Subject: Radio-controlled tracked slope mower, 550 mm cut

Hello,

We rent grounds-care machines to councils, road contractors and solar farms. Their steep banks are still cut by people on foot with brush cutters, and we want them off the slope. Please design a radio-controlled tracked slope mower with a 550 mm cut. We expect to take 500 a year.

The work is rough grass on banks up to 45 degrees, with hidden stones and stumps. Customers drive it hard, leave it in the rain and seldom clean it. It should travel at 2.5 km/h or more on the level. Cutting height must go from 25 mm or lower to at least 130 mm. One person sets it on site with hand tools, a few times a day at most. Stones must be held in on every side.

The driver stands up to 100 m away with the 2.4 GHz six-channel hand transmitters we already own. If the signal is lost, or someone presses a stop control on the machine, it must stop, hold itself on the bank and shut off the power to the blade.

Sites have no mains. A machine must work an eight-hour day with only short breaks. Our depots have chargers for 24 V systems, giving 28 V and 5 A, and we want to keep using them.

It travels on our small trailers, under a shelf. That allows 1,100 mm of width, 1,100 mm of length and 600 mm of height, at any setting. The ramps and winch are good for 180 kg.

Our depot fitters must be able to change knives, tracks and drive wheels with ordinary tools, without opening any gearbox.

Regards,
Fleet engineering

---

**What a 45 degree bank asks**

I set a nominal mass of 140 kg, but the pieces add up to an estimated 162 kg, so I size with that. Along a 45 degree bank the weight pulls with 162 x 9.81 x 0.707 = 1,120 N, or 560 N per track. At the track's cord line, 114.5 mm from the sprocket's axis, that is 64 N m per sprocket before rolling drag. Parked, the machine needs the same torque from a brake.

**Where the energy comes from**

The blade needs up to 11 N m at 3,000 rpm, which is 3.5 kW. Eight hours at half that is about 14 kWh. At 150 Wh/kg a lithium pack weighs 92 kg. It would replace 33 kg of engine, alternator and lead batteries and bring the machine to about 221 kg, over the 180 kg limit. So a bought 196 cc petrol engine turns the blade and, by a belt, a 28 V 35 A alternator. Two 12 V 24 Ah batteries in series feed electric track motors and suit the depot chargers.

**Fitting deck, tracks and motors into the width**

The deck is 575 mm wide and leaves the knives 9 mm to each skirt. The 160 mm tracks stand 420 mm from the middle, so the machine is 1,000 mm wide.

A sprocket in place of the rear idler would put a 126 mm motor in the path of the deck's rear corners. Each motor reaches 81 mm inside the skirt line, and moving both outward by that much gives 1,160 mm. I raise the sprocket to 284 mm instead. The motor then lies in a saddle in the frame rail, above the deck, and the track becomes a triangle over two 160 mm idlers and a 130 mm load wheel.

With the rear idlers as far behind the load wheel as the front ones are ahead of it, 332 mm, the machine would tip backward at 47 degrees with a 50 mm cut, and at about 42 with the deck fully raised. They stand at 415 mm, which takes a track of 33 links instead of 31 and raises those angles to about 54 and 50. One more link would put them at 453 mm, but leave less than two sprocket teeth in mesh.

**Raising the deck without tilting the blade**

A deck hinged at its rear edge, 353 mm behind the blade, would tilt by about 21 degrees for 130 mm of lift. Four levers with equal lower arms, joined by tie rods, keep it level. Their hangers sit 143 mm behind and 147 mm below the pivots, and a swing from -14 to +32.6 degrees gives cuts of 20 to 150 mm.

The engine rides on the deck and drives the blade directly. On the frame it would need a drive that follows 130 mm of height and 96 mm of fore-and-aft movement.

Electric actuators would add wiring and seals for a setting that changes a few times a day. Two M10 turnbuckles do it by hand: 61 mm of stroke at 3 mm a turn is about 20 turns each. The deck group weighs about 40 kg and hangs up to 200 mm behind the pivots, so it makes 78 N m. Over an 80 mm arm that is 490 N per turnbuckle.

**Driving and holding each track**

A 600 W motor at 3,000 rpm gives 1.9 N m. A 40 to 1 worm drive at 60% efficiency would leave 46 N m, too little. Two spur stages, 11:71 and 11:68, leave 72 N m rated, with 140 N m at peak. At 75 rpm the track runs at 75 x 0.719 = 54 m/min, or 3.2 km/h.

Spur gears run backwards, so each motor has a spring-applied 4 N m brake. At the sprocket it holds 160 N m.

- **Sprocket key:** at 160 N m it carries 10.7 kN on 42 x 3 mm, or 85 MPa.
- **Final gear's key:** alone it would see 13.3 kN on 10 x 3 mm, or 444 MPa, too much for C45. The gear's 0.04 mm press fit must therefore carry the torque: at about 160 MPa and a friction of 0.1 it holds an estimated 200 N m, to be tested before release.
- **Output bearing:** at 160 N m the track pulls with 1.4 kN. With its tension I allow 2.8 kN on the sprocket, 34 mm outside the main bearing. With 46.5 mm between bearings the main one takes 4.8 kN from that. The final gear's 3.3 kN tooth force, 29 mm from the inner bearing, adds up to 2.1 kN. That makes 6.9 kN at worst, and a 6205 has a static rating of about 7.8 kN.
- **Pinion shaft's outer bearing:** the same tooth force puts 3.3 x 27/41 = 2.2 kN on it, and the first stage adds up to 0.3 kN. That is about the whole static rating of a 6001, 2.4 kN, so there is no reserve at the brake's full 160 N m. A 45 degree bank asks 40% of it. A 6201, rated at 3.1 kN, must still replace the 6001, in larger seats.
- **Gears:** the final teeth carry 160/0.051 = 3.1 kN on an 18 mm face. They are 16MnCr5, hobbed and case hardened.

**A frame of tube and folded plate**

Four 72 x 30 x 2 mm tubes form the frame. A folded 3.42 mm side plate carries each track beam. With the whole machine on one track, 1,590 N acts 104 mm outside the plate. About 40 mm above the bend the plate is narrowest, 689 mm, and sees 123 MPa in S235 before the gussets help.

**Keeping stones in and the cutter alive**

The deck is one folded blank of 3.04 mm S235. Nineteen chains close the front, and a rubber flap backed by a steel strip closes the rear. Two swinging knives of 450 HB wear steel yield to a stump. Each weighs 0.19 kg, with its centre at 214 mm, and pulls with 4.1 kN. A plain 13 mm pilot on its bolt takes that pull, so the thread only clamps.

**Making 500 a year**

Press tools for the deck or levers would wear little at this volume and would freeze the shape, so the sheet and plate parts are laser cut, and folded where needed. That asks for open bends and few thicknesses. Sprockets of ductile iron and wheels of cast iron are sand cast and turned only at bores and hub faces. Reducer cases and covers are sand-cast A356 with 1.5 degrees of draft. Shafts, bolts and the blade adapter are turned.

Engine, alternator, tracks, motors, controller, bearings, batteries and radio are bought.

**Wires between box, frame and moving deck**

A steel box at the rear holds the batteries and electronics. Each motor has one cable for power and brake. The cables to the engine and alternator hang in loops that follow the lift, and clips on the deck take their pull. The box would screen the receiver, so the aerial stands outside on the lid, 31 mm off it, a quarter wave at 2.4 GHz.

Loss of signal or the stop button opens the contactor, lets the brakes of the tracks and of the engine's flywheel fall in and earths the ignition. The brakes never hang on the controller's supply, because the motors feed that on the way downhill.

**Building and servicing it**

Frame with box, lift lever and deck are welded and coated first. The electronics go into the box, then the wheels, closed reducers with their motors, sprockets and tracks go on. The lift lever is pinned in, the complete deck is raised from below and hung on four bolts, and the tie rods and turnbuckles are fitted. Batteries and lid come last. In service, with the track off, one M10 screw frees a sprocket, which slides off its key with the reducer closed. Sliding the idlers inward frees a track, and one nut frees each knife.

**Check against the brief**

- **Cut 550 mm:** met, with the knife tips 275 mm from the axis.
- **Cutting height:** met, 20 to 150 mm against 25 to 130, by hand. Both turnbuckles must be turned equally.
- **Width, length, height:** met, within 1,100, 1,100 and 600 mm. It is 1,000 mm wide, about 990 mm long at the lowest cut, where the deck swings furthest forward, and 540 mm high with the deck fully raised. The tracks end about 13 mm behind the aerial.
- **Mass under 180 kg:** met at the estimated 162 kg; to be weighed.
- **Speed:** met at the motor's rated speed, 3.2 against 2.5 km/h.
- **45 degrees across the bank:** the machine tips only at an estimated 58 degrees or more. Grip must equal the load on the ground, so it depends on the lugs biting and is to be tested. The engine maker must also confirm lubrication and the carburettor's fuel feed at this angle, uphill too, or another engine must be chosen.
- **45 degrees straight up:** against tipping, met while it stands or climbs steadily; jolts are to be tested. The rated 72 N m leaves 8 N m per sprocket for rolling drag, which must be worked out; if it is more, the motors must be stronger. The centre of mass is an estimated 321 mm ahead of the rear idler's axle and 229 mm high, so it tips backward at about 54 degrees with a 50 mm cut, and at about 50 with the deck fully raised. A stump, a hard start or the brakes falling in as it backs down could use up that margin and roll it over, so such banks are still mown across, with turns downhill. Whether the buyer agrees to that rule is still to be asked; without it, the centre of mass must move forward. The rear idlers' place leaves about two sprocket teeth in mesh instead of two or three, so the track must be tested for jumping at the brakes' 160 N m.
- **Holding on the bank:** met by the brakes, 160 against 64 N m; grip as above.
- **Stop and signal loss:** the circuit does what is asked; to be tested. Whoever presses the stop button stands close to the blade, which would otherwise run down by itself, so the engine is ordered with a spring-applied 5 N m flywheel brake that the same circuit holds off. Blade, flywheel and alternator have an estimated 0.047 kg m², so from 3,000 rpm it needs 0.047 x 314 / 5 = 3 s. The engine maker must confirm the brake, and its stopping time must be measured before release.
- **Eight-hour day:** to be tested. Climbing at rated torque draws 64 A against the alternator's 35 A, so long climbs drain the batteries. The day's mean current and the fuel stops must be worked out, and a larger alternator fitted if that current exceeds 35 A. The alternator also takes its share of the engine's 11 N m, which the blade then lacks.
- **Depot chargers:** met, through a 28 V socket rated for 10 A and fused at 7.5, against their 5 A.
- **Radio at 100 m:** to be tested in every heading, since the box shades the aerial toward the front. The receiver must match the protocol of the buyer's transmitters, so I need their make.
- **Stones and rain:** to be tested.
- **Depot service:** met for knives, tracks and sprockets.

Other trade-offs remain. The tracks run up to 225 mm outside the cut, so passes must overlap. The motors have no encoders, and the driver trims straight running. At the highest cuts the front levers have only 8 mm to the rails, and play and sway use an estimated 5 mm of it.

design.py (build123d, millimetres) builds the pieces and their assembly, and ends with product, the parts list, where each made piece names the folder of its shop programs. Its other words: bodies: what moves as one, the first standing still; joins: how the copies of a body hold; joints: a tree, each at 0 in the pose drawn; stops: copies that meet at the end of a range; loops: pins that close a linkage; couples: gears, screws, belts and cables; rolls: how it runs on the floor; cables: drawn only; order: each copy with the way it comes from, and how far; show: about six seconds of the product at work; along: threaded on before the wire is fixed; yearly: how many are made in a year; spec: the ratings, loads, sizes and flows of such a product; drives: what moves each axis. Part 1 of 4:

FILE: design.py
"""Radio-controlled tracked slope mower, 550 mm cut. The front is -y and the machine's left is +x."""

import functools
from collections import namedtuple
from math import acos, atan2, cos, degrees, hypot, pi, radians, sin, sqrt, tan

from build123d import *


# Stock sheet and plate
THIN, LID_T, DECK_T, FRAME_T, PLATE_T, LEVER_T, MOUNT_T, GUSSET_T, STOP_T = 1.52, 1.9, 3.04, 3.42, 4.76, 6.35, 7.94, 9.53, 12.7
THIN_R, FRAME_R, PLATE_R = 2, 4, 5  # inside bend radii
CLEAR = {3: 3.4, 4: 4.5, 5: 5.5, 6: 6.6, 8: 9, 10: 11, 12: 13}  # holes for screws
CLINCH_HOLE = {5: 6.4, 6: 8.7}
PITCH, TAP_DRILL = {3: 0.5, 5: 0.8, 6: 1, 8: 1.25, 10: 1.5, 12: 1.75, 22: 1}, {5: 4.2, 6: 5, 8: 6.8, 10: 8.5, 12: 10.2}
LEAD_IN = 0.5  # chamfer at the mouth of a fitting bore
EDGE_BREAK, SHORT_CUT = 0.3, 120  # on cut edges that a hand meets, of pieces too large to tumble; holes of a shorter rim stay square
DRAFT, CAST_R = 1.5, 3  # of the reducer's sand castings

# Frame of rectangular tube
TUBE_W, TUBE_H, TUBE_WALL, TUBE_R = 30, 72, 2, 4
FRAME_X, FRAME_FRONT, FRAME_REAR, FRAME_TOP = 322, -394, 360, 338
FRAME_LOW = FRAME_TOP - TUBE_H
SIDE_X = FRAME_X - TUBE_R - FRAME_T  # inner face of a side plate
FLANGE_X, GUSSET_Y = 402, (-225, 96)
STOP_AT_BEAM, STOP_SIZE = (230, FRAME_REAR - TUBE_W / 2), (40, 20)  # pads under the rear beam end the deck's rise

# Undercarriage
TRACK_X, TRACK_W, TRACK_LINKS = 420, 160, 33
CARCASS, LUG_H, HORN_H, CORD = 11, 15, 26, 5.5  # CORD: depth of the steel cords under the running face
TRACK_T = CARCASS + LUG_H
IDLER_R, LOAD_WHEEL_R, IDLER_Y = 80, 65, (-332, 415)  # the rear idler's place suits a whole number of links
IDLER_Z, LOAD_WHEEL_Z = TRACK_T + IDLER_R, TRACK_T + LOAD_WHEEL_R
SPROCKET_Y, SPROCKET_Z, SPROCKET_R, SPROCKET_TEETH = 207, 284, 109, 11
SPROCKET_W, SPROCKET_HUB_D, SPROCKET_HUB = 18, 56, (-14, 42)  # the hub's ends, from the rim's middle
RIM_W, HUB_D, HUB_L, AXLE_D = 22, 62, 40, 20
BEAM_W, BEAM_TOP, BEAM_LOW, BEAM_END = 74, 146, 62, 45  # BEAM_END: past each idler's axle
AXLE_L, COLLAR_D, COLLAR_L, AXLE_THREAD = 67, 26, 12, 23
LUG_REACH, TENSION_OUT, TENSION_ROD_L, YOKE_REACH, LUG_TAB = 107, 17, 125, 22, 14
WHEEL_BEARING = (20, 47, 14, 28.6)  # 6204: bore, outside, width, inner ring's outside
WHEEL_SEAT = WHEEL_BEARING[1] - 0.02  # N7 for its turning outer ring

# Reducer, 40 to 1, about its output shaft; z runs outward from the mounting face
MAIN_BEARING, INNER_BEARING, PINION_BEARING = (25, 52, 15, 33.6), (20, 42, 12, 27), (12, 28, 8, 17.1)  # 6205, 6004, 6001
MAIN_SEAT, INNER_SEAT, PINION_SEAT = (bearing[1] + 0.01 for bearing in (MAIN_BEARING, INNER_BEARING, PINION_BEARING))  # H7: the still outer rings slide in
MAIN_JOURNAL, INNER_JOURNAL, PINION_JOURNAL = (bearing[0] + 0.01 for bearing in (MAIN_BEARING, INNER_BEARING, PINION_BEARING))  # m5 for the turning inner rings
GEAR_PRESS, END_PLAY = 0.04, 0.3
SPROCKET_PLAY = 0.03  # H7/f7: the sprocket slides over its key with anti-fretting paste, and the screw clamps it to the shaft's collar
CASE_X, MOTOR_UP, MOTOR_D, MOTOR_L = FRAME_X + MOUNT_T, 78, 126, 123
FIRST, FINAL, SHIFT = (0.8, 11, 71), (1.5, 11, 68), 0.4  # module and teeth; the pinions' profile shift
FIRST_A, FINAL_A = (m * (pinion + wheel) / 2 for m, pinion, wheel in (FIRST, FINAL))
MID_ANGLE = 90 + degrees(acos((MOTOR_UP**2 + FINAL_A**2 - FIRST_A**2) / (2 * MOTOR_UP * FINAL_A)))
MID = (FINAL_A * cos(radians(MID_ANGLE)), FINAL_A * sin(radians(MID_ANGLE)))
CASE_FLOOR, CASE_H, GASKET_T = 16, 30, 0.5
FIRST_W, FINAL_W, GEAR_GAP, FIRST_HUB_D, FINAL_HUB_D = 12, 18, 1, 17, 34  # each gear's hub spans the gap to a bearing
FIRST_TOP = CASE_FLOOR + GEAR_GAP + FIRST_W
FINAL_Z = FIRST_TOP + GEAR_GAP
COVER_Z, MAIN_Z = CASE_H + GASKET_T, FINAL_Z + FINAL_W + GEAR_GAP
COVER_T, COVER_ROOF, CUP_H, COVER_H, COVER_BOSS_D, SPOT_DEPTH = 9, MAIN_Z - COVER_Z, 30.5, 43.5, 66, 1.5  # heights from the cover's joint face
FIRST_SEAT, FINAL_SEAT, OUTPUT_D, OUTPUT_END = 13, 24, 30, 131
SEAL, MOTOR_PILOT, MOTOR_BOLT_R, MOTOR_BOLT_TURN = (35, 47, 7), 24, 48, -22.5
MOUNT_HOLES, MOUNT_DOWELS = [(50, -48), (68, 14), (-68, 14), (-50, -48)], [(40, -30), (-40, -30)]
COVER_HOLES, COVER_DOWELS, PRY_NOTCHES = [(0, -67), (31, 68), (-62, 41)], [(63, -17), (-63, -17)], [(65, 41), (-30, -68)]
FILLER, BREATHER, PLUG_THREAD = (42, -19), (22, 40), (10, 1)  # the sprocket's windows pass over both
CASE_ROOM, COVER_ROOM, CUP = [(0, 0, 53.5), (0, MOTOR_UP, 12.5), (*MID, 30.5)], [(0, 0, 53.5), (*MID, 16)], [(0, 0, 59), (*MID, 21.5)]
# Its highest lobes stay 14 inside the track's running face
CASE_OUTLINE = [(0, -42, 33), (*MOUNT_HOLES[0], 11), (*MOUNT_HOLES[1], 11), (45, 60, 9), (0, MOTOR_UP, 17), (*MID, 35.5), (*COVER_HOLES[2], 9), (*MOUNT_HOLES[2], 11), (*MOUNT_HOLES[3], 11)]
SPROCKET_SEAT = TRACK_X + SPROCKET_HUB[0] - CASE_X
KEYS = {"wheel": (8, 7, 18), "sprocket": (8, 7, 50), "crank": (8, 7, 50), "alternator": (5, 5, 16)}  # DIN 6885 A; the sprocket's bears 85 MPa at the brake's 160 N m
KEY_SINK, KEY_RISE = {5: 3, 8: 4}, {5: 2.3, 8: 3.3}  # keyway depths in shaft and hub
WHEEL_KEY_Z, SPROCKET_KEY_Z = FINAL_Z + FINAL_W / 2, 104
CLAMP_WASHER = (44, 10.5, PLATE_T)  # on the sprockets and under the blade bar

# Deck lift: a parallelogram; points are (y, z) from the pivot
PIVOT_Y, PIVOT_Z, PIVOT_D, BUSH_D, PIN_D = (-310, -5), 323, 16, 22, 10
SPLIT_D = {PIN_D: 3.2, PIVOT_D: 4}  # ISO 1234 split pins for ISO 2341 pins
BAR_AT, PIN_AT, HANGER_AT, SCALLOP = (25, 110), (40, 70), (143, -147), (66, 99, -24)
KNEE_R = 50  # blends the front lever's two arms, behind the rail
LIFT_RANGE = (-14, 32.6)  # cut height 20 to 150
BAR_D, BAR_WALL, BAR_L = 22, 2.5, 656
LEVER_X, PLAY = 277.5, 0.5
LUG_X = LEVER_X - PLAY - LEVER_T
CRANK_X = LUG_X - PLAY - LEVER_T
HANGER_BOSS_L = 9  # on each front lever's inner face, so that nothing stands out toward the rail
ROD_X, CHEEK_X, STRUT_X = CRANK_X + LEVER_T / 2, 324, 307
EAR_AT, EYE_W, EYE_L, STRUT_SLEEVE_L = (-92, 380), 12, 80, 110
CLEVIS_W, CLEVIS_L, CLEVIS_THREAD = 20, 60, 15
TIE_ROD_L, TIE_THREAD = PIVOT_Y[1] - PIVOT_Y[0] - 2 * (CLEVIS_L - CLEVIS_THREAD), 25
BUSH_END = FRAME_X + 1
BUSH_L = [BUSH_END - x - LEVER_T - PLAY for x in (LEVER_X, CRANK_X)]
EYE_SPACER, EYE_SPACER_L = (16, 11), (16.5, 6)
Bolt = namedtuple("Bolt", "d thread flats head shoulder_d shoulder pilot_d pilot", defaults=(0, 0))  # thread, head, shoulder and pilot: each a width and a length
HANGER_BOLT, KNIFE_BOLT = Bolt(8, 13.5, 19, 7, 14, 7.1), Bolt(12, 20, 24, 5, 18, 5.2, 13, 6)

# Deck and chain guard
DECK_W, DECK_TOP, DECK_LOW, DECK_FRONT, DECK_REAR = 575, 153, 46, -409, 296
DECK_UNDER, DECK_IN = DECK_TOP - DECK_T, DECK_W - 2 * DECK_T
LIP_L, LIP_ANGLE = 25, 48
CHAIN_ROD_AT, CHAIN_ROD_D, CHAIN_ROD_L, CHAINS, CHAIN_WIRE, CHAIN_SPACER_L = (-396, 139), 8, 600, 19, 3, 25
CHAIN_PITCH = DECK_IN / (CHAINS + 1)
CHAIN_SPACER, HUNG_SPACERS = (15, 8.4, CHAIN_SPACER_L), (7, 14)  # too thick to pass a chain's ring; hangers carry the rod at these two
FLAP_W, FLAP_T, FLAP_SCREW_Z, STRIP_H = 555, 4, 100, 20  # the rear flap stops stones and yields to clippings
FLAP_SCREWS = [(130 * k, FLAP_SCREW_Z) for k in range(-2, 3)]

# Engine, belt and blade
ENGINE_Y, ENGINE_BOLT_R, CRANK_D, CRANK_END = -57, 101.6, 25, 73
ALTERNATOR_Y, ALTERNATOR_EAR, ALTERNATOR_SHAFT = 177, 85, 17
BELT_SLACK, BELT_TAKE_UP = 19, 25  # how far the alternator slides forward to take the belt on, and back as it wears
PULLEY_Z, PULLEY_W, ENGINE_PULLEY_D, ALTERNATOR_PULLEY_D = 118, 22, 100, 70
GROOVE_W, GROOVE_DEPTH, GROOVE_ANGLE, BELT_H = 13, 12, 36, 8  # A section
CUT, CUT_HEIGHT, KNIFE_W, KNIFE_PIVOT, KNIFE_BEVEL, KNIFE_EDGE_FROM = 550, 50, 50, 165, 25, 30  # the skirts end 4 below the knives
KNIFE_TIP = sqrt((CUT / 2) ** 2 - (KNIFE_W / 2) ** 2) - KNIFE_PIVOT
BLADE_BAR_Z = CUT_HEIGHT + KNIFE_BOLT.shoulder
ADAPTER_Z = BLADE_BAR_Z + LEVER_T
ADAPTER_D, ADAPTER_FLANGE_D, ADAPTER_FLANGE_T, ADAPTER_BOLT_R, SPIGOT_D, SPIGOT_L = 42, 80, 10, 31, 36, 5
GUARD_W, GUARD_H, GUARD_Y, GUARD_FLANGE = 220, 44, (-200, 250), 26
GUARD_SCREWS = [(s * 124, y) for s in (1, -1) for y in (-180, 212)]
HOOD_W, HOOD_TOP, HOOD_Y, HOOD_FOOT = 288, 392, (114, 265), 30
HOOD_SCREWS = [(s * 161, y) for s in (1, -1) for y in (130, 245)]
DECK_CLIP_AT, HOOD_CLIP_AT, CLIP_REACH, CLIP_T = (225, 10), (250, 304), 16, 1.6  # cable clips' screws, as (x, y) and (y, z)

# Electrical box
BOX_D, BOX_LOW, BOX_TOP, BOX_LIP, EAVE = 120, 246, 483, 24, 10  # roof and ends stand out past the lid's frame by EAVE
BOX_IN, BOX_BACK, BOX_MIDDLE = SIDE_X - THIN, FRAME_REAR + BOX_D - EAVE, (0, (BOX_LOW + BOX_TOP) / 2)
LID_GAP, FOAM_T = 1.6, 2.5  # the foam is squeezed by 36%; washers set the gap at the lid, lock nuts at the fan grille
WALL_Y, FLOOR_Z, LID_Y = FRAME_REAR + THIN, BOX_LOW + THIN, BOX_BACK + LID_GAP + LID_T
GROMMET_X, GROMMET_Z, GROMMET_HOLE = 293, 451, 30
MOTOR_WAY, ENGINE_WAY = (12, -6.5), (11, 7)  # a cable's diameter, and its height above the grommet's middle
LID_PITCH = (150, 105)
LID_SCREWS = [(i * LID_PITCH[0], BOX_MIDDLE[1] + j * LID_PITCH[1]) for i in range(-2, 3) for j in (-1, 0, 1) if j or abs(i) == 2]
TIE_X, TIE_Y, TIE_BASE = (-40, 190), 421, (28, 3)  # two cables cross under the roof in these ties
FAN_AT, FAN_SIZE, FAN_HOLES, FAN_OPENING, GRILLE_SIZE = (418, 364), 92, 82.5, 86, 95
THROTTLE_AT, THROTTLE_SCREWS = (402, 450), 36
CONTROLLER_AT, CONTROLLER_EARS, CONTROLLER_SIZE = (-216, 385), 101, (86, 140, 42)
SOCKETS, SOCKET_STRIP = {"battery": (29, 22), "brakes": (11, 9), "left": (-3, 15), "right": (-20, 15), "fan": (-35, 9)}, (22, 30)  # place and width on the controller's strip
CONTACTOR_AT, CONTACTOR_EARS = (-96, 442), 46
RECEIVER_AT, FUSE_AT, FUSE_EARS = (-125, 375), (-125, 400), 64
BLOCK_AT, BLOCK_EARS, BLOCK_SIZE = (-122, 446), 68, (52, 34, 30)
BATTERY_SIZE, BATTERY_Y, BATTERY_GAP, CLAMP_X, CLAMP_T, PAD_T = (181, 77, 170), 412, 9, 116, 8, 3
TRAY_H, PAD_Z = 18, FLOOR_Z + THIN
POSTS, POST_H, POST_THREAD = [(-75, 26), (75, 26)], 5, 8
BATTERY_TOP = PAD_Z + PAD_T + BATTERY_SIZE[2]
BATTERY_X = [CLAMP_X + s * (BATTERY_SIZE[0] + BATTERY_GAP) / 2 for s in (-1, 1)]
STOP_AT, SWITCH_AT, SOCKET_AT, AERIAL_AT = (-115, 425), (-115, 335), (-190, 295), (-255, 295)
SMA_THREAD, SMA_END, SMA_TAIL, SMA_NUT, SMA_GRIP = (6.35, 0.706), 9, 16, (8, 2), 5  # RP-SMA, 1/4-36 UNS: barrel and tail from the lid's outer face
AERIAL_D, AERIAL_OUT, AERIAL_H = 10, 31, 85  # a quarter wave off the lid, and below the roof
LID_HOLES = [(STOP_AT, 22.3), (SWITCH_AT, 22.3), (SOCKET_AT, 22.3), (AERIAL_AT, 6.6)]
BOARD_SIZE, BOARD_CORNER, BOARD_HOLES, BOARD_T, PILLAR_H = (82, 110), 3, (72, 100), 1.6, 8
BOARD_PLUGS = {"supply": (34, 32), "contactor": (34, 8), "brakes": (34, -6), "stop": (34, -26), "engine": (0, -48), "receiver": (-2, 46)}

UP, DOWN, FLIP = (Align.CENTER, Align.CENTER, Align.MIN), (Align.CENTER, Align.CENTER, Align.MAX), Rot(180, 0, 0)


def polar(r, angle, centre=(0, 0)):
    return (centre[0] + r * cos(radians(angle)), centre[1] + r * sin(radians(angle)))


def tangents(circles):
    """For circles (x, y, r) in anticlockwise order: the outward direction of each straight run to the next circle."""
    return [degrees(atan2(b[1] - a[1], b[0] - a[0]) - acos((a[2] - b[2]) / hypot(b[0] - a[0], b[1] - a[1]))) % 360 for a, b in zip(circles, [*circles[1:], circles[0]])]


def wrapped(circles, grow=0):
    """The face inside a band drawn tight round these circles; one of negative radius presses it in from outside."""
    ways, edges = tangents(circles), []
    for k, (x, y, r) in enumerate(circles):
        start, way, after = ways[k - 1], ways[k], circles[(k + 1) % len(circles)]
        turn = (way - start) % 360 - 360 * (r < 0)
        edges.append(Edge.make_three_point_arc(*(polar(r + grow, start + turn * f, (x, y)) for f in (0, 0.5, 1))))
        edges.append(Edge.make_line(polar(r + grow, way, (x, y)), polar(after[2] + grow, way, after)))
    return Face(Wire(edges))


def bent(points, thickness, radius):
    """The section of a bent sheet that lies to the left of a line through these points."""
    with BuildSketch() as section:
        path = [Vector(p) for p in points]
        ways = [(b - a).normalized() for a, b in zip(path, path[1:])]
        lefts = [Vector(-w.Y, w.X) for w in ways]
        mitres = [lefts[0], *((a + b) / (1 + a.dot(b)) for a, b in zip(lefts, lefts[1:])), lefts[-1]]
        other = [p + m * thickness for p, m in zip(path, mitres)]
        Polygon(*path, *other[::-1], align=None)
        for k in range(1, len(path) - 1):
            inner, outer = (other[k], path[k]) if ways[k - 1].cross(ways[k]).Z > 0 else (path[k], other[k])
            for corner, r in ((inner, radius), (outer, radius + thickness)):
                fillet(section.vertices().sort_by_distance(corner)[0], r)
    return section.sketch


def rims(sheet):
    """The edges in which the two sides of a sheet, or of a tube's wall, meet its outline and its openings."""
    beside = {e: [f for f in sheet.faces() if e in f.edges()] for e in sheet.edges()}
    square = [e for e, faces in beside.items() if faces[0].normal_at(e @ 0.5).get_angle(faces[-1].normal_at(e @ 0.5)) > 30]
    found = []
    for face in sheet.faces().sort_by(SortBy.AREA)[-2:]:
        side = [face]
        for reached in side:  # on round the bends
            side += [f for e in reached.edges() if e not in square for f in beside[e] if f not in side]
        cuts = [e for f in side for e in f.edges() if e in square]
        found += [e for loop in Wire.combine(cuts) if loop.length > SHORT_CUT for e in cuts if loop.distance_to(e @ 0.5) < 0.01]
    return found


def deburred(sheet, edge):
    """With its rims broken on both sides; an edge of 0 leaves it as the laser cuts it."""
    with BuildPart() as p:
        add(sheet)
        if edge:
            chamfer(rims(p.part), edge)
    return p.part


def turned(*points):
    """A half section to revolve about z, from corners (r, z) or (r, z, fillet)."""
    section = Face(Wire.make_polygon([Vector(p[:2]) for p in points]))
    for r, z, radius in (p for p in points if len(p) > 2):
        section = section.fillet_2d(radius, [section.vertices().sort_by_distance((r, z))[0]])
    return Plane.XZ * section


def mirrored(half):
    return [(r, -z, *radius) for r, z, *radius in half[::-1]]


def involute(module, teeth, shift):
    """A 20 degree spur gear's outline with a tooth on +x and 0.06 module of backlash."""
    pitch, alpha = module * teeth / 2, radians(20)
    base, tip, root = pitch * cos(alpha), pitch + module * (1 + shift), pitch - module * (1.25 - shift)
    at_base = module * (pi / 2 + 2 * shift * tan(alpha) - 0.06) / (2 * pitch) + tan(alpha) - alpha
    low = max(base, root + 0.25 * module)
    flank = [(r, degrees(at_base - tan(acos(base / r)) + acos(base / r))) for r in (low + (tip - low) * f for f in (0, 0.1, 0.3, 0.6, 1))]
    foot, step, edges = flank[0][1] + degrees(0.2 * module / root), 360 / teeth, []
    for k in range(teeth):
        a = k * step
        rise, fall = [polar(r, a - h) for r, h in flank], [polar(r, a + h) for r, h in flank[::-1]]
        edges += [Edge.make_line(polar(root, a - foot), rise[0]), Edge.make_spline([Vector(p) for p in rise]), Edge.make_three_point_arc(rise[-1], polar(tip, a), fall[0]),
                  Edge.make_spline([Vector(p) for p in fall]), Edge.make_line(fall[-1], polar(root, a + foot)),
                  Edge.make_three_point_arc(*(polar(root, a + h) for h in (foot, step / 2, step - foot)))]
    return Face(Wire(edges))


def keyed_bore(d, key):
    """A bore with a DIN 6885 keyway on +x."""
    with BuildSketch() as bore:
        Circle(d / 2)
        Rectangle(d / 2 + KEY_RISE[key[0]], key[0], align=(Align.MIN, Align.CENTER))
    return bore.sketch


def key_seat(d, key, z):
    """The outline of a key's seat, on its floor, on the +x side of a shaft."""
    with BuildSketch(Plane.YZ.offset(d / 2 - KEY_SINK[key[0]])) as seat:
        with Locations((0, z)):
            SlotOverall(key[2], key[0], rotation=90)
    return seat.sketch


def drilled_depth(d, depth):
    return depth + 3 * PITCH[d]


def blind_thread(d, depth):
    """A tapped hole down from z = 0, with the drill's run-out."""
    core, end = TAP_DRILL[d] / 2, drilled_depth(d, depth)
    return Solid.revolve(turned((0, 0), (d / 2, 0), (d / 2, -depth), (core, -depth), (core, -end), (0, -end - core * tan(radians(20)))), 360, Axis.Z)


def mouth(d, size=LEAD_IN):
    """The chamfer of a bore that runs down from z = 0."""
    return Solid.make_cone(d / 2, d / 2 + size, size, Plane.XY.offset(-size))


def tube(outside, bore, length):
    with BuildPart() as p:
        with BuildSketch():
            Circle(outside / 2)
            Circle(bore / 2, mode=Mode.SUBTRACT)
        extrude(amount=length)
    return p.part


# ---------------------------------------------------------------- Frame


def mitred_tube(length):
    """Along x, with its long face at y = 0 and its top at z = 0."""
    tip = polar(EDGE_BREAK, 135, (length / 2, 0))  # each mitre's feather edge is broken too
    end = [polar(5, 270 - 45 / 2, tip), tip]
    with BuildPart() as mitres:
        with BuildSketch():
            Polygon(*end, (0, length / 2), *[(-x, y) for x, y in end[::-1]], align=None)
        extrude(amount=-TUBE_H)
        chamfer(mitres.faces().filter_by(Plane.XY).edges(), EDGE_BREAK)
    with BuildPart() as p:
        with BuildSketch(Plane.YZ):
            with Locations((TUBE_W / 2, -TUBE_H / 2)):
                RectangleRounded(TUBE_W, TUBE_H, TUBE_R)
                RectangleRounded(TUBE_W - 2 * TUBE_WALL, TUBE_H - 2 * TUBE_WALL, TUBE_R - TUBE_WALL, mode=Mode.SUBTRACT)
        extrude(amount=length / 2, both=True)
        add(mitres.part, mode=Mode.INTERSECT)
    return p.part


def make_cross_beam():
    return mitred_tube(2 * FRAME_X)


RAIL_L, RAIL_Y = FRAME_REAR - FRAME_FRONT, (FRAME_REAR + FRAME_FRONT) / 2
SADDLE_R, MOTOR_Z = MOTOR_D / 2 + 1.5, SPROCKET_Z + MOTOR_UP
SADDLE_W, SADDLE_DEPTH = 120, FRAME_TOP - MOTOR_Z + SADDLE_R
DRAIN_D = 6


def make_left_rail():
    blank = mitred_tube(RAIL_L)
    with BuildPart() as p:
        add(blank)
        with BuildSketch(Plane.XZ):
            with Locations(*[(y - RAIL_Y, PIVOT_Z - FRAME_TOP) for y in PIVOT_Y]):
                Circle(BUSH_D / 2)
            with Locations((SPROCKET_Y - RAIL_Y, 0)):
                Rectangle(SADDLE_W, 2 * SADDLE_DEPTH)  # the motor lies in this saddle
        extrude(amount=-TUBE_W, mode=Mode.SUBTRACT)
        with Locations((SPROCKET_Y - RAIL_Y, TUBE_W / 2, -TUBE_H)):
            Cylinder(DRAIN_D / 2, 4 * TUBE_WALL, mode=Mode.SUBTRACT)
        chamfer([e for e in rims(p.part) if abs(e.center().X - SPROCKET_Y + RAIL_Y) < SADDLE_W / 2 + 1], EDGE_BREAK)
    return p.part


def make_right_rail():
    return mirror(make_left_rail(), Plane.YZ)


def make_left_side_plate(edge=EDGE_BREAK):
    """Its origin is on the floor under its inner face."""
    foot = BEAM_TOP + FRAME_T + FRAME_R
    section = bent([(0, FRAME_LOW), (0, BEAM_TOP), (FLANGE_X - SIDE_X, BEAM_TOP)], FRAME_T, FRAME_R)
    with BuildPart() as p:
        extrude(Plane.XZ * section, amount=500, both=True)
        with BuildSketch(Plane.YZ):
            with BuildLine():
                Polyline((-312, 161), (IDLER_Y[0], foot + 4), (IDLER_Y[0], BEAM_TOP - 5), (IDLER_Y[1], BEAM_TOP - 5), (IDLER_Y[1], foot + 16), (440, BOX_LOW - 4),
                         (440, BOX_LOW + 12), (FRAME_REAR, BOX_LOW + 12), (FRAME_REAR, FRAME_LOW), (-298, FRAME_LOW), (-298, FRAME_LOW - 4))
                ThreePointArc((-298, FRAME_LOW - 4), (-262, 212), (-312, 161))
            make_face()
        extrude(amount=100, both=True, mode=Mode.INTERSECT)
    return deburred(p.part, edge)


def make_right_side_plate(edge=EDGE_BREAK):
    return mirror(make_left_side_plate(edge), Plane.YZ)


def make_gusset():
    wall, floor = SIDE_X + FRAME_T, BEAM_TOP + FRAME_T
    with BuildPart() as p:
        with BuildSketch():
            Polygon((wall, floor + 6), (wall + 6, floor), (FLANGE_X - 4, floor), (FLANGE_X - 4, floor + 6), (336, 218), (331, 324), (FRAME_X, 332),
                    (FRAME_X, FRAME_LOW), (wall, FRAME_LOW), align=None)
        extrude(amount=GUSSET_T)
    return p.part


def make_lift_stop():
    with BuildPart() as p:
        with BuildSketch():
            RectangleRounded(*STOP_SIZE, 3)
        extrude(amount=STOP_T)
    return p.part


def make_track_beam():
    """A channel that opens downward; its origin is on the floor under the load wheel's axle."""
    (front, rear), middle = IDLER_Y, sum(IDLER_Y) / 2
    half, wall_top = BEAM_W / 2, BEAM_TOP - FRAME_T - FRAME_R
    section = bent([(half, BEAM_LOW), (half, BEAM_TOP), (-half, BEAM_TOP), (-half, BEAM_LOW)], FRAME_T, FRAME_R)
    with BuildPart() as p:
        extrude(Plane.XZ * section, amount=500, both=True)
        with BuildSketch(Plane.YZ):
            with Locations((middle, (wall_top + BEAM_LOW) / 2 - 1)):
                SlotOverall(rear - front + 2 * BEAM_END, wall_top - BEAM_LOW - 2)
            with Locations((middle, BEAM_TOP)):
                Rectangle(rear - front, 40)
            with Locations((rear - 28, IDLER_Z), (front + 28, IDLER_Z)):
                SlotOverall(100, CLEAR[12], mode=Mode.SUBTRACT)
            with Locations((0, LOAD_WHEEL_Z)):
                Circle(CLEAR[12] / 2, mode=Mode.SUBTRACT)
            with Locations((rear - LUG_REACH, IDLER_Z), (front + LUG_REACH, IDLER_Z)):
                Rectangle(LEVER_T + 0.3, LUG_TAB + 0.3, mode=Mode.SUBTRACT)  # for the lugs' tabs
        extrude(amount=BEAM_W, both=True, mode=Mode.INTERSECT)
        with BuildSketch(Plane.XY.offset(BEAM_TOP)):
            RectangleRounded(RIM_W + 6, 144, 3)
            with Locations((0, rear), (0, front)):
                RectangleRounded(RIM_W + 6, 240, 3)
        extrude(amount=-FRAME_T, mode=Mode.SUBTRACT)
    return p.part


def make_tension_lug():
    with BuildPart() as p:
        with BuildSketch() as s:
            Rectangle(TENSION_OUT + 13, 30, align=(Align.MIN, Align.CENTER))
            fillet(s.vertices().group_by(Axis.X)[-1], 4)
            Rectangle(FRAME_T - 0.4, LUG_TAB, align=(Align.MAX, Align.CENTER))
            with Locations((TENSION_OUT, 0)):
                Circle(CLEAR[10] / 2, mode=Mode.SUBTRACT)
        extrude(amount=LEVER_T)
    return p.part


def make_reducer_plate():
    """Closes the rail's saddle and stands on the side plate's flange, so that the track's pull goes straight down to the beam"""
    low, top = BEAM_TOP + FRAME_T - SPROCKET_Z, FRAME_TOP - TUBE_R - SPROCKET_Z
    with BuildPart() as p:
        with BuildSketch() as s:
            Polygon((-62, low), (62, low), (84, 10), (84, top), (-84, top), (-84, 10), align=None)
            fillet(s.vertices(), 6)
            with Locations((0, MOTOR_UP)):
                Circle(SADDLE_R, mode=Mode.SUBTRACT)
            for holes, d in ((MOUNT_HOLES, 8), (MOUNT_DOWELS, DOWEL_PLAY_D)):
                with Locations(*holes):
                    Circle(d / 2, mode=Mode.SUBTRACT)
        extrude(amount=MOUNT_T)
    return p.part


def make_strut_ear():
    low = FRAME_TOP - EAR_AT[1]
    with BuildPart() as p:
        with BuildSketch():
            add(wrapped([(0, 0, 11), (-24, low, 2), (40, low, 2)]))
            with Locations((0, low)):
                Rectangle(100, 10, align=(Align.CENTER, Align.MAX), mode=Mode.SUBTRACT)
            Circle(PIN_D / 2 + 0.15, mode=Mode.SUBTRACT)
        extrude(amount=PLATE_T)
    return p.part


def bush_section(length):
    outer, inner = BUSH_D / 2 - 0.05, PIVOT_D / 2 + 0.1
    return [(inner, 0), (outer - 0.5, 0), (outer, 0.5), (outer, length - 0.5), (outer - 0.5, length), (inner, length)]


def pivot_bush(length):
    with BuildPart() as p:
        revolve(turned(*bush_section(length)), Axis.Z)
    return p.part


def make_front_bush():
    return pivot_bush(BUSH_L[0])


def make_rear_bush():
    return pivot_bush(BUSH_L[1])


# ---------------------------------------------------------------- Undercarriage

TRACK_WHEELS = [*[(y, IDLER_Z, IDLER_R) for y in IDLER_Y], (SPROCKET_Y, SPROCKET_Z, SPROCKET_R)]
LUG_TOP = [(-75, 7), (-75, -4), (-64, -9), (-61, -20), (-52, -20), (-50, -9), (-36, -1), (-19, -3), (-19, 7), (-30, 12), (-42, 11), (-52, 1), (-62, 1)]
LUG_FOOT = [(-79.5, 19), (-79.5, -13), (-71, -17), (-67, -29), (-46, -29), (-43, -17), (-33, -11), (-14, -13), (-14, 16), (-27, 23), (-46, 21), (-55, 12), (-61, 12)]
SIPES = range(-68, -20, 11)


def track_stations():
    """Locations on the cord line, z outward, of the drive pockets and the steel cores by turns; the first, a pocket, lies on top of the sprocket."""
    ways, runs = tangents(TRACK_WHEELS), []
    for k, (y, z, r) in enumerate(TRACK_WHEELS):
        after = TRACK_WHEELS[(k + 1) % 3]
        runs.append(("arc", radians((ways[k] - ways[k - 1]) % 360) * (r + CORD), (y, z), r + CORD, ways[k - 1]))
        start, end = polar(r + CORD, ways[k], (y, z)), polar(after[2] + CORD, ways[k], after)
        runs.append(("line", hypot(end[0] - start[0], end[1] - start[1]), start, 0, ways[k]))
    loop = sum(run[1] for run in runs)
    first = sum(run[1] for run in runs[:4]) + radians(90 - ways[1]) * (SPROCKET_R + CORD)
    stations = []
    for k in range(2 * TRACK_LINKS):
        s = (first + k * loop / (2 * TRACK_LINKS)) % loop
        for kind, length, point, r, way in runs:
            if s <= length:
                stations.append((*polar(r, way + degrees(s / r), point), way + degrees(s / r)) if kind == "arc" else (*polar(s, way + 90, point), way))
                break
            s -= length
    return [Plane((0, y, z), x_dir=(1, 0, 0), z_dir=(0, *polar(1, way))).location for y, z, way in stations]


def make_track():
    """Pockets for the sprocket alternate with steel cores; each core carries two guide horns and two tread lugs. The runs lie taut, without sag"""
    stations, skin = track_stations(), CARCASS - CORD
    pockets, cores = stations[0::2], stations[1::2]
    outline = lambda points, z: Wire.make_polygon([(x, y, z) for x, y in points])
    box = lambda x0, x1, half, z: outline([(x0, -half), (x1, -half), (x1, half), (x0, half)], z)
    lug = Solid.make_loft([outline(LUG_FOOT, skin - 5.5), outline(LUG_TOP, skin + LUG_H)], True)
    horn = Solid.make_loft([box(13, 30, 14, -CORD + 1.5), box(15, 23, 5, -CORD - HORN_H)], True)
    pad = Solid.make_loft([box(-13, 13, 19, skin - 2.5), box(-11, 11, 15, skin + 3.5)], True)
    lug -= [Pos(x, 0, skin + LUG_H) * Solid.make_box(1, 50, 2, Plane((0, -25, -1))) for x in SIPES]
    pad -= [Rot(0, 0, turn) * Solid.make_box(1.2, 28, 3, Plane((-0.6, -14, skin + 1.5))) for turn in (35, -35)]  # crossed slits
    pocket = Solid.make_loft([box(-11, 11, 22, -CORD - 3.5), box(-10.5, 10.5, 13, skin - 0.5)], True)
    with BuildPart() as p:
        with BuildSketch(Plane.YZ):
            add(wrapped(TRACK_WHEELS, CARCASS))
            add(wrapped(TRACK_WHEELS), mode=Mode.SUBTRACT)
        extrude(amount=TRACK_W / 2, both=True)
        add([at * Rot(0, 0, turn) * shape for at in cores for turn in (0, 180) for shape in (lug, horn)] + [at * pad for at in pockets])
        add([at * pocket for at in pockets] + [Solid.make_box(200, 1000, 10, Plane((-100, -500, -10)))], mode=Mode.SUBTRACT)  # the floor flattens the lugs
    return p.part


WHEEL_LAND_D = 41  # between the bearings' outer rings


def wheel_skin(radius):
    """The outside of a cast wheel, from the hub's upper face round to its lower one."""
    half = [(HUB_D / 2 - 1, HUB_L / 2), (HUB_D / 2, 6, 5), (radius - 13, 6, 5), (radius - 9, RIM_W / 2, 3), (radius - 1.5, RIM_W / 2), (radius, RIM_W / 2 - 1.5)]
    return half + mirrored(half)


def wheel(radius):
    seat, floor = WHEEL_SEAT / 2, HUB_L / 2 - WHEEL_BEARING[2]
    bore = [(WHEEL_LAND_D / 2, floor), (seat, floor), (seat, HUB_L / 2 - 0.8), (seat + 0.8, HUB_L / 2)]
    with BuildPart() as p:
        revolve(turned(*bore, *wheel_skin(radius), *mirrored(bore)), Axis.Z)
    return p.part


def make_idler():
    return wheel(IDLER_R)


def make_load_wheel():
    return wheel(LOAD_WHEEL_R)


AXLE_HALF = [(AXLE_D / 2 - 0.8, AXLE_L / 2), (AXLE_D / 2 - 0.01, AXLE_L / 2 - 0.8), (AXLE_D / 2 - 0.01, COLLAR_L / 2), (COLLAR_D / 2, COLLAR_L / 2)]


def make_wheel_axle():
    with BuildPart() as p:
        revolve(turned((0, AXLE_L / 2), *AXLE_HALF, *mirrored(AXLE_HALF), (0, -AXLE_L / 2)), Axis.Z)
        with Locations(Pos(0, 0, AXLE_L / 2), Location((0, 0, -AXLE_L / 2), (180, 0, 0))):
            add(blind_thread(12, AXLE_THREAD), mode=Mode.SUBTRACT)
    return p.part


WHEEL_SPACER = (27, 21, (AXLE_L - HUB_L) / 2)


def make_wheel_spacer():
    return tube(*WHEEL_SPACER)


def make_tension_yoke():
    """Lies under the axle screw; its flange is tapped M10 for the tension rod."""
    far = YOKE_REACH + PLATE_T
    section = bent([(-18, 0), (far, 0), (far, TENSION_OUT + 13)], PLATE_T, PLATE_R)
    with BuildPart() as p:
        extrude(Plane.XZ * section, amount=16, both=True)
        Cylinder(CLEAR[12] / 2, 20, mode=Mode.SUBTRACT)
        with Locations(Location((far, 0, TENSION_OUT), (0, 90, 0))):
            Cylinder(5, 2 * PLATE_T + 2, mode=Mode.SUBTRACT)
    return p.part


def sprocket_outline():
    """Teeth that enter the track's pockets, one on +y, and three curved windows."""
    with BuildSketch() as s:
        Circle(SPROCKET_R)
        with PolarLocations(0, SPROCKET_TEETH, 90):
            Polygon((SPROCKET_R - 6, -16), (SPROCKET_R + 8.5, -7), (SPROCKET_R + 8.5, 7), (SPROCKET_R - 6, 16), align=None)
        fillet([v for v in s.vertices() if hypot(v.X, v.Y) > SPROCKET_R + 4], 4)
        with PolarLocations(0, 3, 90):
            SlotArc(Edge.make_three_point_arc(polar(62, -29), polar(62, 0), polar(62, 29)), 46, mode=Mode.SUBTRACT)
    return s.sketch


def sprocket_blank(stock=0):
    """As cast, with stock on the hub's ends; the rim is thicker than the spokes."""
    half = [(SPROCKET_HUB_D / 2, 5, 5), (87, 5, 3), (92, SPROCKET_W / 2), (104, SPROCKET_W / 2), (SPROCKET_R + 12, 6)]
    outline, low, high = sprocket_outline(), SPROCKET_HUB[0] - stock, SPROCKET_HUB[1] + stock
    with BuildPart() as p:
        revolve(turned((0, high), (SPROCKET_HUB_D / 2 - 1.5, high), *half, *mirrored(half), (SPROCKET_HUB_D / 2 - 0.5, low), (0, low)), Axis.Z)
        extrude(outline, amount=2 * high, both=True, mode=Mode.INTERSECT)
    return p.part


def bore_mouths(d, low, high):
    return [Pos(0, 0, high) * mouth(d), Pos(0, 0, low) * FLIP * mouth(d)]


def make_sprocket():
    blank, bore = sprocket_blank(), keyed_bore(OUTPUT_D, KEYS["sprocket"])
    with BuildPart() as p:
        add(blank)
        extrude(bore, amount=SPROCKET_HUB[1], both=True, mode=Mode.SUBTRACT)
        add(bore_mouths(OUTPUT_D, *SPROCKET_HUB), mode=Mode.SUBTRACT)
    return p.part


def make_clamp_washer():
    return tube(*CLAMP_WASHER)


# ---------------------------------------------------------------- Reducer and motor

# Each reducer holds 60 g of semi-fluid gear grease NLGI 00, filled up to the filler plug's hole; the grease is not drawn
DOWEL_D, DOWEL_L, DOWEL_DEPTH, COVER_THREAD, MOTOR_THREAD, PRY_NOTCH = 6, 16, 9, 11, 10.5, (12.7, 3)
DOWEL_PRESS_D, DOWEL_SLIP_D, DOWEL_PLAY_D = DOWEL_D - 0.02, DOWEL_D + 0.03, DOWEL_D + 0.2  # their holes in case, cover and frame
MOTOR_BOLTS = [polar(MOTOR_BOLT_R, MOTOR_BOLT_TURN - 90 * k) for k in range(4)]  # about the motor; the first two go on into the case
MOTOR_HOLES = [(x, y + MOTOR_UP) for x, y in MOTOR_BOLTS[:2]]
# Bores and the reliefs behind them: place, diameter, and depth from the case's floor or the cover's roof
CASE_SEATS = [((0, 0), INNER_SEAT, INNER_BEARING[2]), (MID, PINION_SEAT, PINION_BEARING[2]), ((0, MOTOR_UP), MOTOR_PILOT, CASE_FLOOR)]
CASE_RELIEFS = [((0, 0), INNER_BEARING[1] - 6, INNER_BEARING[2] + 1), (MID, PINION_BEARING[1] - 4, PINION_BEARING[2] + 1)]
COVER_SEATS = [((0, 0), MAIN_SEAT, MAIN_BEARING[2] + END_PLAY), (MID, PINION_SEAT, PINION_BEARING[2] + END_PLAY)]
COVER_RELIEFS = [((0, 0), SEAL[0] + 7, COVER_H - COVER_ROOF), (MID, PINION_BEARING[1] - 4, PINION_BEARING[2] + 1)]
SPOT_FACES = [(MOUNT_HOLES, 14, COVER_T), (COVER_HOLES, 10, COVER_T), ([FILLER, BREATHER], 17, CUP_H)]


def case_casting(stock=0):
    """Its outside, with stock on the joint and the back."""
    with BuildPart() as p:
        extrude(Plane.XY.offset(CASE_H + stock) * wrapped(CASE_OUTLINE), amount=-CASE_H - 2 * stock, taper=DRAFT)
    return p.part


def cover_casting(stock=0):
    """Its outside, with stock on the joint and the boss."""
    slope = tan(radians(DRAFT))
    with BuildPart() as p:
        extrude(Plane.XY.offset(-stock) * wrapped(CASE_OUTLINE), amount=COVER_T + stock, taper=DRAFT)
        extrude(Plane.XY.offset(COVER_T) * wrapped(CUP), amount=CUP_H - COVER_T, taper=DRAFT)
        flange, roof = p.faces().filter_by(Plane.XY).sort_by(Axis.Z)[1:]
        fillet(flange.inner_wires()[0].edges() + roof.edges(), CAST_R)
        revolve(turned((0, CUP_H - 1), (COVER_BOSS_D / 2 + 4, CUP_H - 1), (COVER_BOSS_D / 2 + 4, CUP_H), (COVER_BOSS_D / 2, CUP_H, CAST_R),
                       (COVER_BOSS_D / 2 - slope * (COVER_H + stock - CUP_H), COVER_H + stock), (0, COVER_H + stock)), Axis.Z)
    return p.part


def make_reducer_case():
    casting = case_casting()
    with BuildPart() as p:
        add(casting)
        extrude(Plane.XY.offset(CASE_FLOOR) * wrapped(CASE_ROOM), amount=CASE_H, mode=Mode.SUBTRACT)
        for at, d, depth in CASE_SEATS + CASE_RELIEFS:
            with Locations((*at, CASE_FLOOR)):
                Cylinder(d / 2, depth, align=DOWN, mode=Mode.SUBTRACT)
        add([Pos(*at, CASE_FLOOR) * mouth(d) for at, d, _ in CASE_SEATS[:2]] + [Pos(0, MOTOR_UP) * FLIP * mouth(MOTOR_PILOT, 2 * LEAD_IN)], mode=Mode.SUBTRACT)
        with Locations((0, 0, CASE_H)):
            for holes, d, depth in ((MOUNT_HOLES, CLEAR[8], CASE_H), (PRY_NOTCHES, *PRY_NOTCH)):
                with Locations(*holes):
                    Cylinder(d / 2, depth, align=DOWN, mode=Mode.SUBTRACT)
            with Locations(*COVER_HOLES):
                add(blind_thread(5, COVER_THREAD), mode=Mode.SUBTRACT)
        with Locations(*[Pos(*at) * FLIP for at in MOTOR_HOLES]):
            add(blind_thread(6, MOTOR_THREAD), mode=Mode.SUBTRACT)
        with Locations(*[Pos(*at, CASE_H) for at in COVER_DOWELS], *[Pos(*at) * FLIP for at in MOUNT_DOWELS]):
            Cylinder(DOWEL_PRESS_D / 2, DOWEL_DEPTH, align=DOWN, mode=Mode.SUBTRACT)
            add(mouth(DOWEL_PRESS_D), mode=Mode.SUBTRACT)
    return p.part


def make_reducer_cover():
    casting = cover_casting()
    with BuildPart() as p:
        add(casting)
        extrude(wrapped(COVER_ROOM), amount=COVER_ROOF, mode=Mode.SUBTRACT)
        for at, d, depth in COVER_SEATS + COVER_RELIEFS:
            with Locations((*at, COVER_ROOF)):
                Cylinder(d / 2, depth, align=UP, mode=Mode.SUBTRACT)
        with Locations((0, 0, COVER_H)):
            Cylinder(SEAL[1] / 2, SEAL[2], align=DOWN, mode=Mode.SUBTRACT)
            add(mouth(SEAL[1], 2 * LEAD_IN), mode=Mode.SUBTRACT)
        for holes, d in ((MOUNT_HOLES, CLEAR[8]), (COVER_HOLES, CLEAR[5]), (COVER_DOWELS, DOWEL_SLIP_D), ([FILLER, BREATHER], PLUG_THREAD[0])):
            with Locations(*holes):
                Cylinder(d / 2, COVER_H, align=UP, mode=Mode.SUBTRACT)
        for holes, d, face in SPOT_FACES:
            with Locations(*[(*at, face - SPOT_DEPTH) for at in holes]):
                Cylinder(d / 2, CAST_R + SPOT_DEPTH, align=UP, mode=Mode.SUBTRACT)
        add([Pos(*at, COVER_ROOF) * FLIP * mouth(d) for at, d, _ in COVER_SEATS] + [Pos(*at) * FLIP * mouth(DOWEL_SLIP_D) for at in COVER_DOWELS], mode=Mode.SUBTRACT)
    return p.part


def make_case_gasket():
    with BuildPart() as p:
        with BuildSketch():
            add(wrapped(CASE_OUTLINE))
            add(wrapped(CASE_ROOM), mode=Mode.SUBTRACT)
            for holes, d in ((MOUNT_HOLES, CLEAR[8]), (COVER_HOLES, CLEAR[5]), (COVER_DOWELS, CLEAR[DOWEL_D])):
                with Locations(*holes):
                    Circle(d / 2, mode=Mode.SUBTRACT)
        extrude(amount=GASKET_T)
    return p.part


def make_filler_plug():
    """DIN 908, with its seal."""
    with BuildPart() as p:
        Cylinder(7, 3, align=UP)
        Cylinder(PLUG_THREAD[0] / 2, 8, align=DOWN)
        with BuildSketch(Plane.XY.offset(3)):
            RegularPolygon(2.5, 6, major_radius=False)
        extrude(amount=-5, mode=Mode.SUBTRACT)
    return p.part


def make_breather():
    with BuildPart() as p:
        with BuildSketch():
            RegularPolygon(6.5, 6, major_radius=False)
        extrude(amount=5)
        revolve(turned((1.5, -8), (PLUG_THREAD[0] / 2, -8), (PLUG_THREAD[0] / 2, 7), (6.3, 7), (6.3, 10, 1), (0, 10), (0, 7), (1.5, 7)), Axis.Z)
        with Locations((0, 0, 6)):
            Cylinder(0.8, 14, rotation=(0, 90, 0), mode=Mode.SUBTRACT)
        Cylinder(1.5, 6, align=UP, mode=Mode.SUBTRACT)
    return p.part


OUTPUT_START, OUTPUT_THREAD, OUTPUT_SEAT, HUB_SEAT = CASE_FLOOR - INNER_BEARING[2], 22, FINAL_SEAT + GEAR_PRESS, OUTPUT_D - SPROCKET_PLAY
COLLAR_Z = (MAIN_Z + MAIN_BEARING[2], COVER_Z + COVER_H)  # the seal runs on this collar, which is hardened and ground
OUTPUT_LOWER = [(INNER_JOURNAL / 2 - LEAD_IN, OUTPUT_START), (INNER_JOURNAL / 2, OUTPUT_START + LEAD_IN), (INNER_JOURNAL / 2, CASE_FLOOR), (FINAL_SEAT / 2 - 0.2, CASE_FLOOR),
                (FINAL_SEAT / 2 - 0.2, FINAL_Z - 2), (OUTPUT_SEAT / 2, FINAL_Z - 1), (OUTPUT_SEAT / 2, MAIN_Z), (MAIN_JOURNAL / 2, MAIN_Z + LEAD_IN), (MAIN_JOURNAL / 2, COLLAR_Z[0]),
                (SEAL[0] / 2 - 1.5, COLLAR_Z[0]), (SEAL[0] / 2, COLLAR_Z[0] + 1.5)]
OUTPUT_UPPER = [(SEAL[0] / 2, COLLAR_Z[1]), (SEAL[0] / 2 - 0.8, SPROCKET_SEAT), (HUB_SEAT / 2, SPROCKET_SEAT), (HUB_SEAT / 2, OUTPUT_END - 1), (HUB_SEAT / 2 - LEAD_IN, OUTPUT_END)]
OUTPUT_KEYS = [(FINAL_SEAT, KEYS["wheel"], WHEEL_KEY_Z), (OUTPUT_D, KEYS["sprocket"], SPROCKET_KEY_Z)]


def make_output_shaft():
    seats = [key_seat(*key) for key in OUTPUT_KEYS]
    with BuildPart() as p:
        revolve(turned((0, OUTPUT_START), *OUTPUT_LOWER, *OUTPUT_UPPER, (0, OUTPUT_END)), Axis.Z)
        for seat in seats:
            extrude(seat, amount=6, mode=Mode.SUBTRACT)
        with Locations((0, 0, OUTPUT_END)):
            add(blind_thread(10, OUTPUT_THREAD), mode=Mode.SUBTRACT)
    return p.part

def tip_radius(module, teeth, shift):
    return module * (teeth / 2 + 1 + shift)


PINION_ENDS, PRESS_SEAT = (CASE_FLOOR - PINION_BEARING[2], MAIN_Z + PINION_BEARING[2]), FIRST_SEAT + GEAR_PRESS
PINION_LOWER = [(PINION_JOURNAL / 2 - LEAD_IN, PINION_ENDS[0]), (PINION_JOURNAL / 2, PINION_ENDS[0] + LEAD_IN), (PINION_JOURNAL / 2, CASE_FLOOR), (PRESS_SEAT / 2, CASE_FLOOR + 1), (PRESS_SEAT / 2, FIRST_TOP)]
PINION_UPPER = [(PINION_JOURNAL / 2, MAIN_Z), (PINION_JOURNAL / 2, PINION_ENDS[1] - LEAD_IN), (PINION_JOURNAL / 2 - LEAD_IN, PINION_ENDS[1])]


def make_pinion_shaft():
    with BuildPart() as p:
        revolve(turned((0, PINION_ENDS[0]), *PINION_LOWER, *PINION_UPPER, (0, PINION_ENDS[1])), Axis.Z)
        extrude(Plane.XY.offset(FIRST_TOP) * involute(FINAL[0], FINAL[1], SHIFT), amount=MAIN_Z - FIRST_TOP)
    return p.part


def gear_wheel(stage, width, hub_d, bore_d, key=None):
    bore = keyed_bore(bore_d, key) if key else Face(Wire.make_circle(bore_d / 2))
    with BuildPart() as p:
        extrude(involute(stage[0], stage[2], -SHIFT), amount=width)
        Cylinder(hub_d / 2, width + GEAR_GAP, align=UP)
        extrude(bore, amount=width + GEAR_GAP, mode=Mode.SUBTRACT)
        add(bore_mouths(bore_d, 0, width + GEAR_GAP), mode=Mode.SUBTRACT)
    return p.part


def make_first_gear():
    return gear_wheel(FIRST, FIRST_W, FIRST_HUB_D, FIRST_SEAT)


def make_final_gear():
    return gear_wheel(FINAL, FINAL_W, FINAL_HUB_D, FINAL_SEAT, KEYS["wheel"])


def make_shaft_seal():
    """DIN 3760 AS: the sealing lip faces the gears, the dust lip the sprocket."""
    lip, rim, w = SEAL[0] / 2, SEAL[1] / 2, SEAL[2]
    with BuildPart() as p:
        revolve(turned((rim, 0), (rim, w), (lip, w), (lip, w - 0.6), (lip + 0.9, w - 2), (lip, 2.5), (lip, 1.5), (lip + 1.8, 1.5), (lip + 2, w - 1.5), (rim - 1.5, w - 1.5), (rim - 1.5, 0)), Axis.Z)
    return p.part


# The motor's pieces stand about its shaft, with its mounting face at z = 0
CAP_L, END_CAP_L, ARMATURE_R, MOTOR_SEAT, GLAND_H = 22, 20, 40, 2 - MOTOR_L, 16  # MOTOR_SEAT: under the heads of its screws
O_RING, O_RING_Z, O_RING_GROOVE = (20, 2), 5.5, (20.8, 2.7)  # squeezed by 20%


def make_motor_drive_cap():
    r, pilot, (groove_d, groove_w) = MOTOR_D / 2, MOTOR_PILOT / 2 - 0.03, O_RING_GROOVE
    groove = [(pilot, groove_w / 2), (groove_d / 2, groove_w / 2), (groove_d / 2, -groove_w / 2), (pilot, -groove_w / 2)]
    with BuildPart() as p:
        revolve(turned((6.05, 10), (pilot - 0.5, 10), (pilot, 9), *[(x, O_RING_Z + z) for x, z in groove], (pilot, 0), (r - 8, 0), (r - 6, -1.5), (r - 1, -1.5), (r, -2.5), (r, -CAP_L),
                       (r - 6, -CAP_L), (r - 6, -16), (6.05, -16)), Axis.Z)
        with Locations(*MOTOR_BOLTS[:2]):
            Hole(CLEAR[6] / 2)
        with Locations(*[(*at, -8) for at in MOTOR_BOLTS[2:]]):
            Cylinder(3, 8, align=DOWN, mode=Mode.SUBTRACT)
    return p.part


def make_o_ring():
    with BuildPart() as p:
        Torus(sum(O_RING) / 2, O_RING[1] / 2)
    return p.part


def make_motor_stator():
    """The black steel can and its four magnets, between which the screws pass."""
    length = MOTOR_L - CAP_L - END_CAP_L
    with BuildPart() as p:
        with BuildSketch(Plane.XY.offset(-CAP_L - 2)):
            Circle(MOTOR_D / 2 - 3)
            Circle(ARMATURE_R + 0.7, mode=Mode.SUBTRACT)
            with PolarLocations(ARMATURE_R + 8, 4, MOTOR_BOLT_TURN):
                Rectangle(30, 16, mode=Mode.SUBTRACT)
        extrude(amount=-52)
        with BuildSketch(Plane.XY.offset(-CAP_L)):
            Circle(MOTOR_D / 2 - 0.5)
            Circle(MOTOR_D / 2 - 4, mode=Mode.SUBTRACT)
        extrude(amount=-length)
    return p.part


def make_motor_end_cap():
    """With its cable gland; it is set a quarter turn further on the right-hand motor, so that both glands point up and back."""
    r, end = MOTOR_D / 2, -MOTOR_L
    grooves = [corner for z in (end + 10, end + 14) for corner in ((r, z - 0.8), (r - 0.8, z), (r, z + 0.8))]
    gland = Plane((*polar(r, 45), end + END_CAP_L / 2), x_dir=(0, 0, 1), z_dir=(1, 1, 0))
    with BuildPart() as p:
        revolve(turned((0, end - 2), (16, end - 2), (18, end), (r - 9, end), (r - 7, end + 4), (r - 2, end + 5), (r, end + 8), *grooves, (r, end + END_CAP_L),
                       (r - 6, end + END_CAP_L), (r - 6, end + 12), (6.05, end + 12), (6.05, end + 3), (0, end + 3)), Axis.Z)
        with BuildSketch(Plane.XY.offset(end)):
            with PolarLocations(36, 8):
                SlotOverall(24, 12)
        extrude(amount=4, mode=Mode.SUBTRACT)
        with Locations(*[Pos(*at, end) * FLIP for at in MOTOR_BOLTS]):
            CounterBoreHole(CLEAR[6] / 2, 5.3, MOTOR_SEAT - end, END_CAP_L)
        with BuildSketch(gland.offset(-5.5)):
            Circle(8.5)
        extrude(amount=GLAND_H + 5.5)
        with BuildSketch(gland.offset(3)):
            RegularPolygon(10, 6, major_radius=False, rotation=30)
        extrude(amount=9)
    return p.part


def make_motor_brake():
    """Spring-applied, released by 24 V"""
    with BuildPart() as p:
        revolve(turned((6.5, 12 - MOTOR_L), (42, 12 - MOTOR_L), (42, 27 - MOTOR_L), (6.5, 27 - MOTOR_L)), Axis.Z)
    return p.part


def make_motor_rotor():
    """Brake disc, commutator, armature, and the pinion that is cut on its shaft."""
    end = -MOTOR_L
    with BuildPart() as p:
        revolve(turned((0, end + 3.2), (6, end + 3.2), (6, end + 27.3), (38, end + 27.3), (38, end + 30), (18, end + 30), (18, -78), (ARMATURE_R, -76), (ARMATURE_R, -24), (28, -19),
                       (9, -19), (9, -16.2), (6, -16.2), (6, CASE_FLOOR), (0, CASE_FLOOR)), Axis.Z)
        extrude(Plane.XY.offset(CASE_FLOOR) * involute(FIRST[0], FIRST[1], SHIFT), amount=FIRST_TOP - CASE_FLOOR)
    return p.part


# ---------------------------------------------------------------- Deck lift; plates are drawn about their pivot


def lever_plate(*arms):
    """An arm reaches from the pivot to each group of circles; the lower one carries the deck."""
    with BuildSketch() as s:
        for arm in (*arms, [(*HANGER_AT, 15)]):
            add(wrapped([(0, 0, 21), *arm]))
        Circle(PIVOT_D / 2 + 0.15, mode=Mode.SUBTRACT)
        with Locations(PIN_AT):
            Circle(PIN_D / 2 + 0.15, mode=Mode.SUBTRACT)
    return s.sketch


def make_front_lever():
    plate = lever_plate([(*PIN_AT, 13), SCALLOP, (*BAR_AT, 16.5)])
    with BuildPart() as p:
        extrude(plate, amount=LEVER_T)
        knee = p.edges().filter_by(Axis.Z).sort_by_distance((2 * PIVOT_D, 0, 0))[0]
        fillet(knee, KNEE_R)
        for at, d in ((BAR_AT, BAR_D + 0.2), (HANGER_AT, HANGER_BOLT.d + 0.2)):
            with Locations(at):
                Hole(d / 2)
    return p.part


def make_hanger_boss():
    """Tapped for the front hanger bolt, whose tip ends inside the lever; its face takes the deck's side load."""
    return tube(BUSH_D, HANGER_BOLT.d, HANGER_BOSS_L)


def make_rear_crank():
    plate = lever_plate([(*PIN_AT, 13)])
    with BuildPart() as p:
        extrude(plate, amount=LEVER_T)
        with Locations(HANGER_AT):
            Hole(HANGER_BOLT.shoulder_d / 2 + 0.15)
    return p.part


LEVER_LEAN = degrees(atan2(*BAR_AT))


def make_left_cheek():
    """Stands outside the lever and bends in to it; y runs up the lever, z outward from the lever's face."""
    upright = lambda p: polar(hypot(*p), degrees(atan2(p[1], p[0])) + LEVER_LEAN)
    bar, pin, foot, out = upright(BAR_AT), upright(PIN_AT), 40, CHEEK_X - LEVER_X - LEVER_T
    section = bent([(130, out), (foot, out), (foot, 0)], PLATE_T, PLATE_R)
    with BuildPart() as p:
        extrude(Plane.YZ * section, amount=60, both=True)
        with BuildSketch():
            add(wrapped([(-9, foot + 14, 5), (19, foot + 14, 5), (*pin, 13), (*upright(SCALLOP[:2]), SCALLOP[2]), (*bar, 16.5)]))
            with Locations((5, foot + 4)):
                Rectangle(38, 20)
            for at, d in ((bar, BAR_D + 0.2), (pin, PIN_D + 0.3)):
                with Locations(at):
                    Circle(d / 2, mode=Mode.SUBTRACT)
        extrude(amount=60, both=True, mode=Mode.INTERSECT)
    return p.part


def make_right_cheek():
    return mirror(make_left_cheek(), Plane.XY)


def make_cross_bar():
    return tube(BAR_D, BAR_D - 2 * BAR_WALL, BAR_L)


def make_bar_plug():
    """Its ribs grip in the tube, whose end is at z = 0."""
    bore = BAR_D / 2 - BAR_WALL
    ribs = [corner for z in (-11, -7, -3) for corner in ((bore - 1, z - 1.5), (bore + 0.25, z - 0.8), (bore + 0.25, z), (bore - 1, z))]
    with BuildPart() as p:
        revolve(turned((0, -12.5), *ribs, (bore - 1, 0), (BAR_D / 2, 0), (BAR_D / 2, 3, 2), (0, 3)), Axis.Z)
    return p.part


def make_tie_rod():
    return dowel(10, TIE_ROD_L)


def make_clevis():
    """DIN 71752 G 10 x 40, about its pin, which lies along x."""
    with BuildPart() as p:
        with BuildSketch(Plane.YZ) as s:
            with Locations((0, -12)):
                Rectangle(CLEVIS_W, CLEVIS_L - 2, align=(Align.CENTER, Align.MIN))
            fillet(s.vertices().group_by(Axis.Y)[0], 8)
            Circle(PIN_D / 2 + 0.05, mode=Mode.SUBTRACT)
        extrude(amount=CLEVIS_W / 2, both=True)
        with Locations((0, 0, 40)):
            Cylinder(9, CLEVIS_L - 40, align=UP)
            Box(10, 30, 60, align=DOWN, mode=Mode.SUBTRACT)
            Cylinder(5, CLEVIS_L, align=UP, mode=Mode.SUBTRACT)
    return p.part


def make_turnbuckle_eye():
    """DIN 444 M10, about its pin, which lies along x."""
    with BuildPart() as p:
        Sphere(11)
        Box(EYE_W, 30, 30, mode=Mode.INTERSECT)
        Cylinder(5, EYE_L, align=UP)
        Cylinder(PIN_D / 2 + 0.05, 30, rotation=(0, 90, 0), mode=Mode.SUBTRACT)
    return p.part
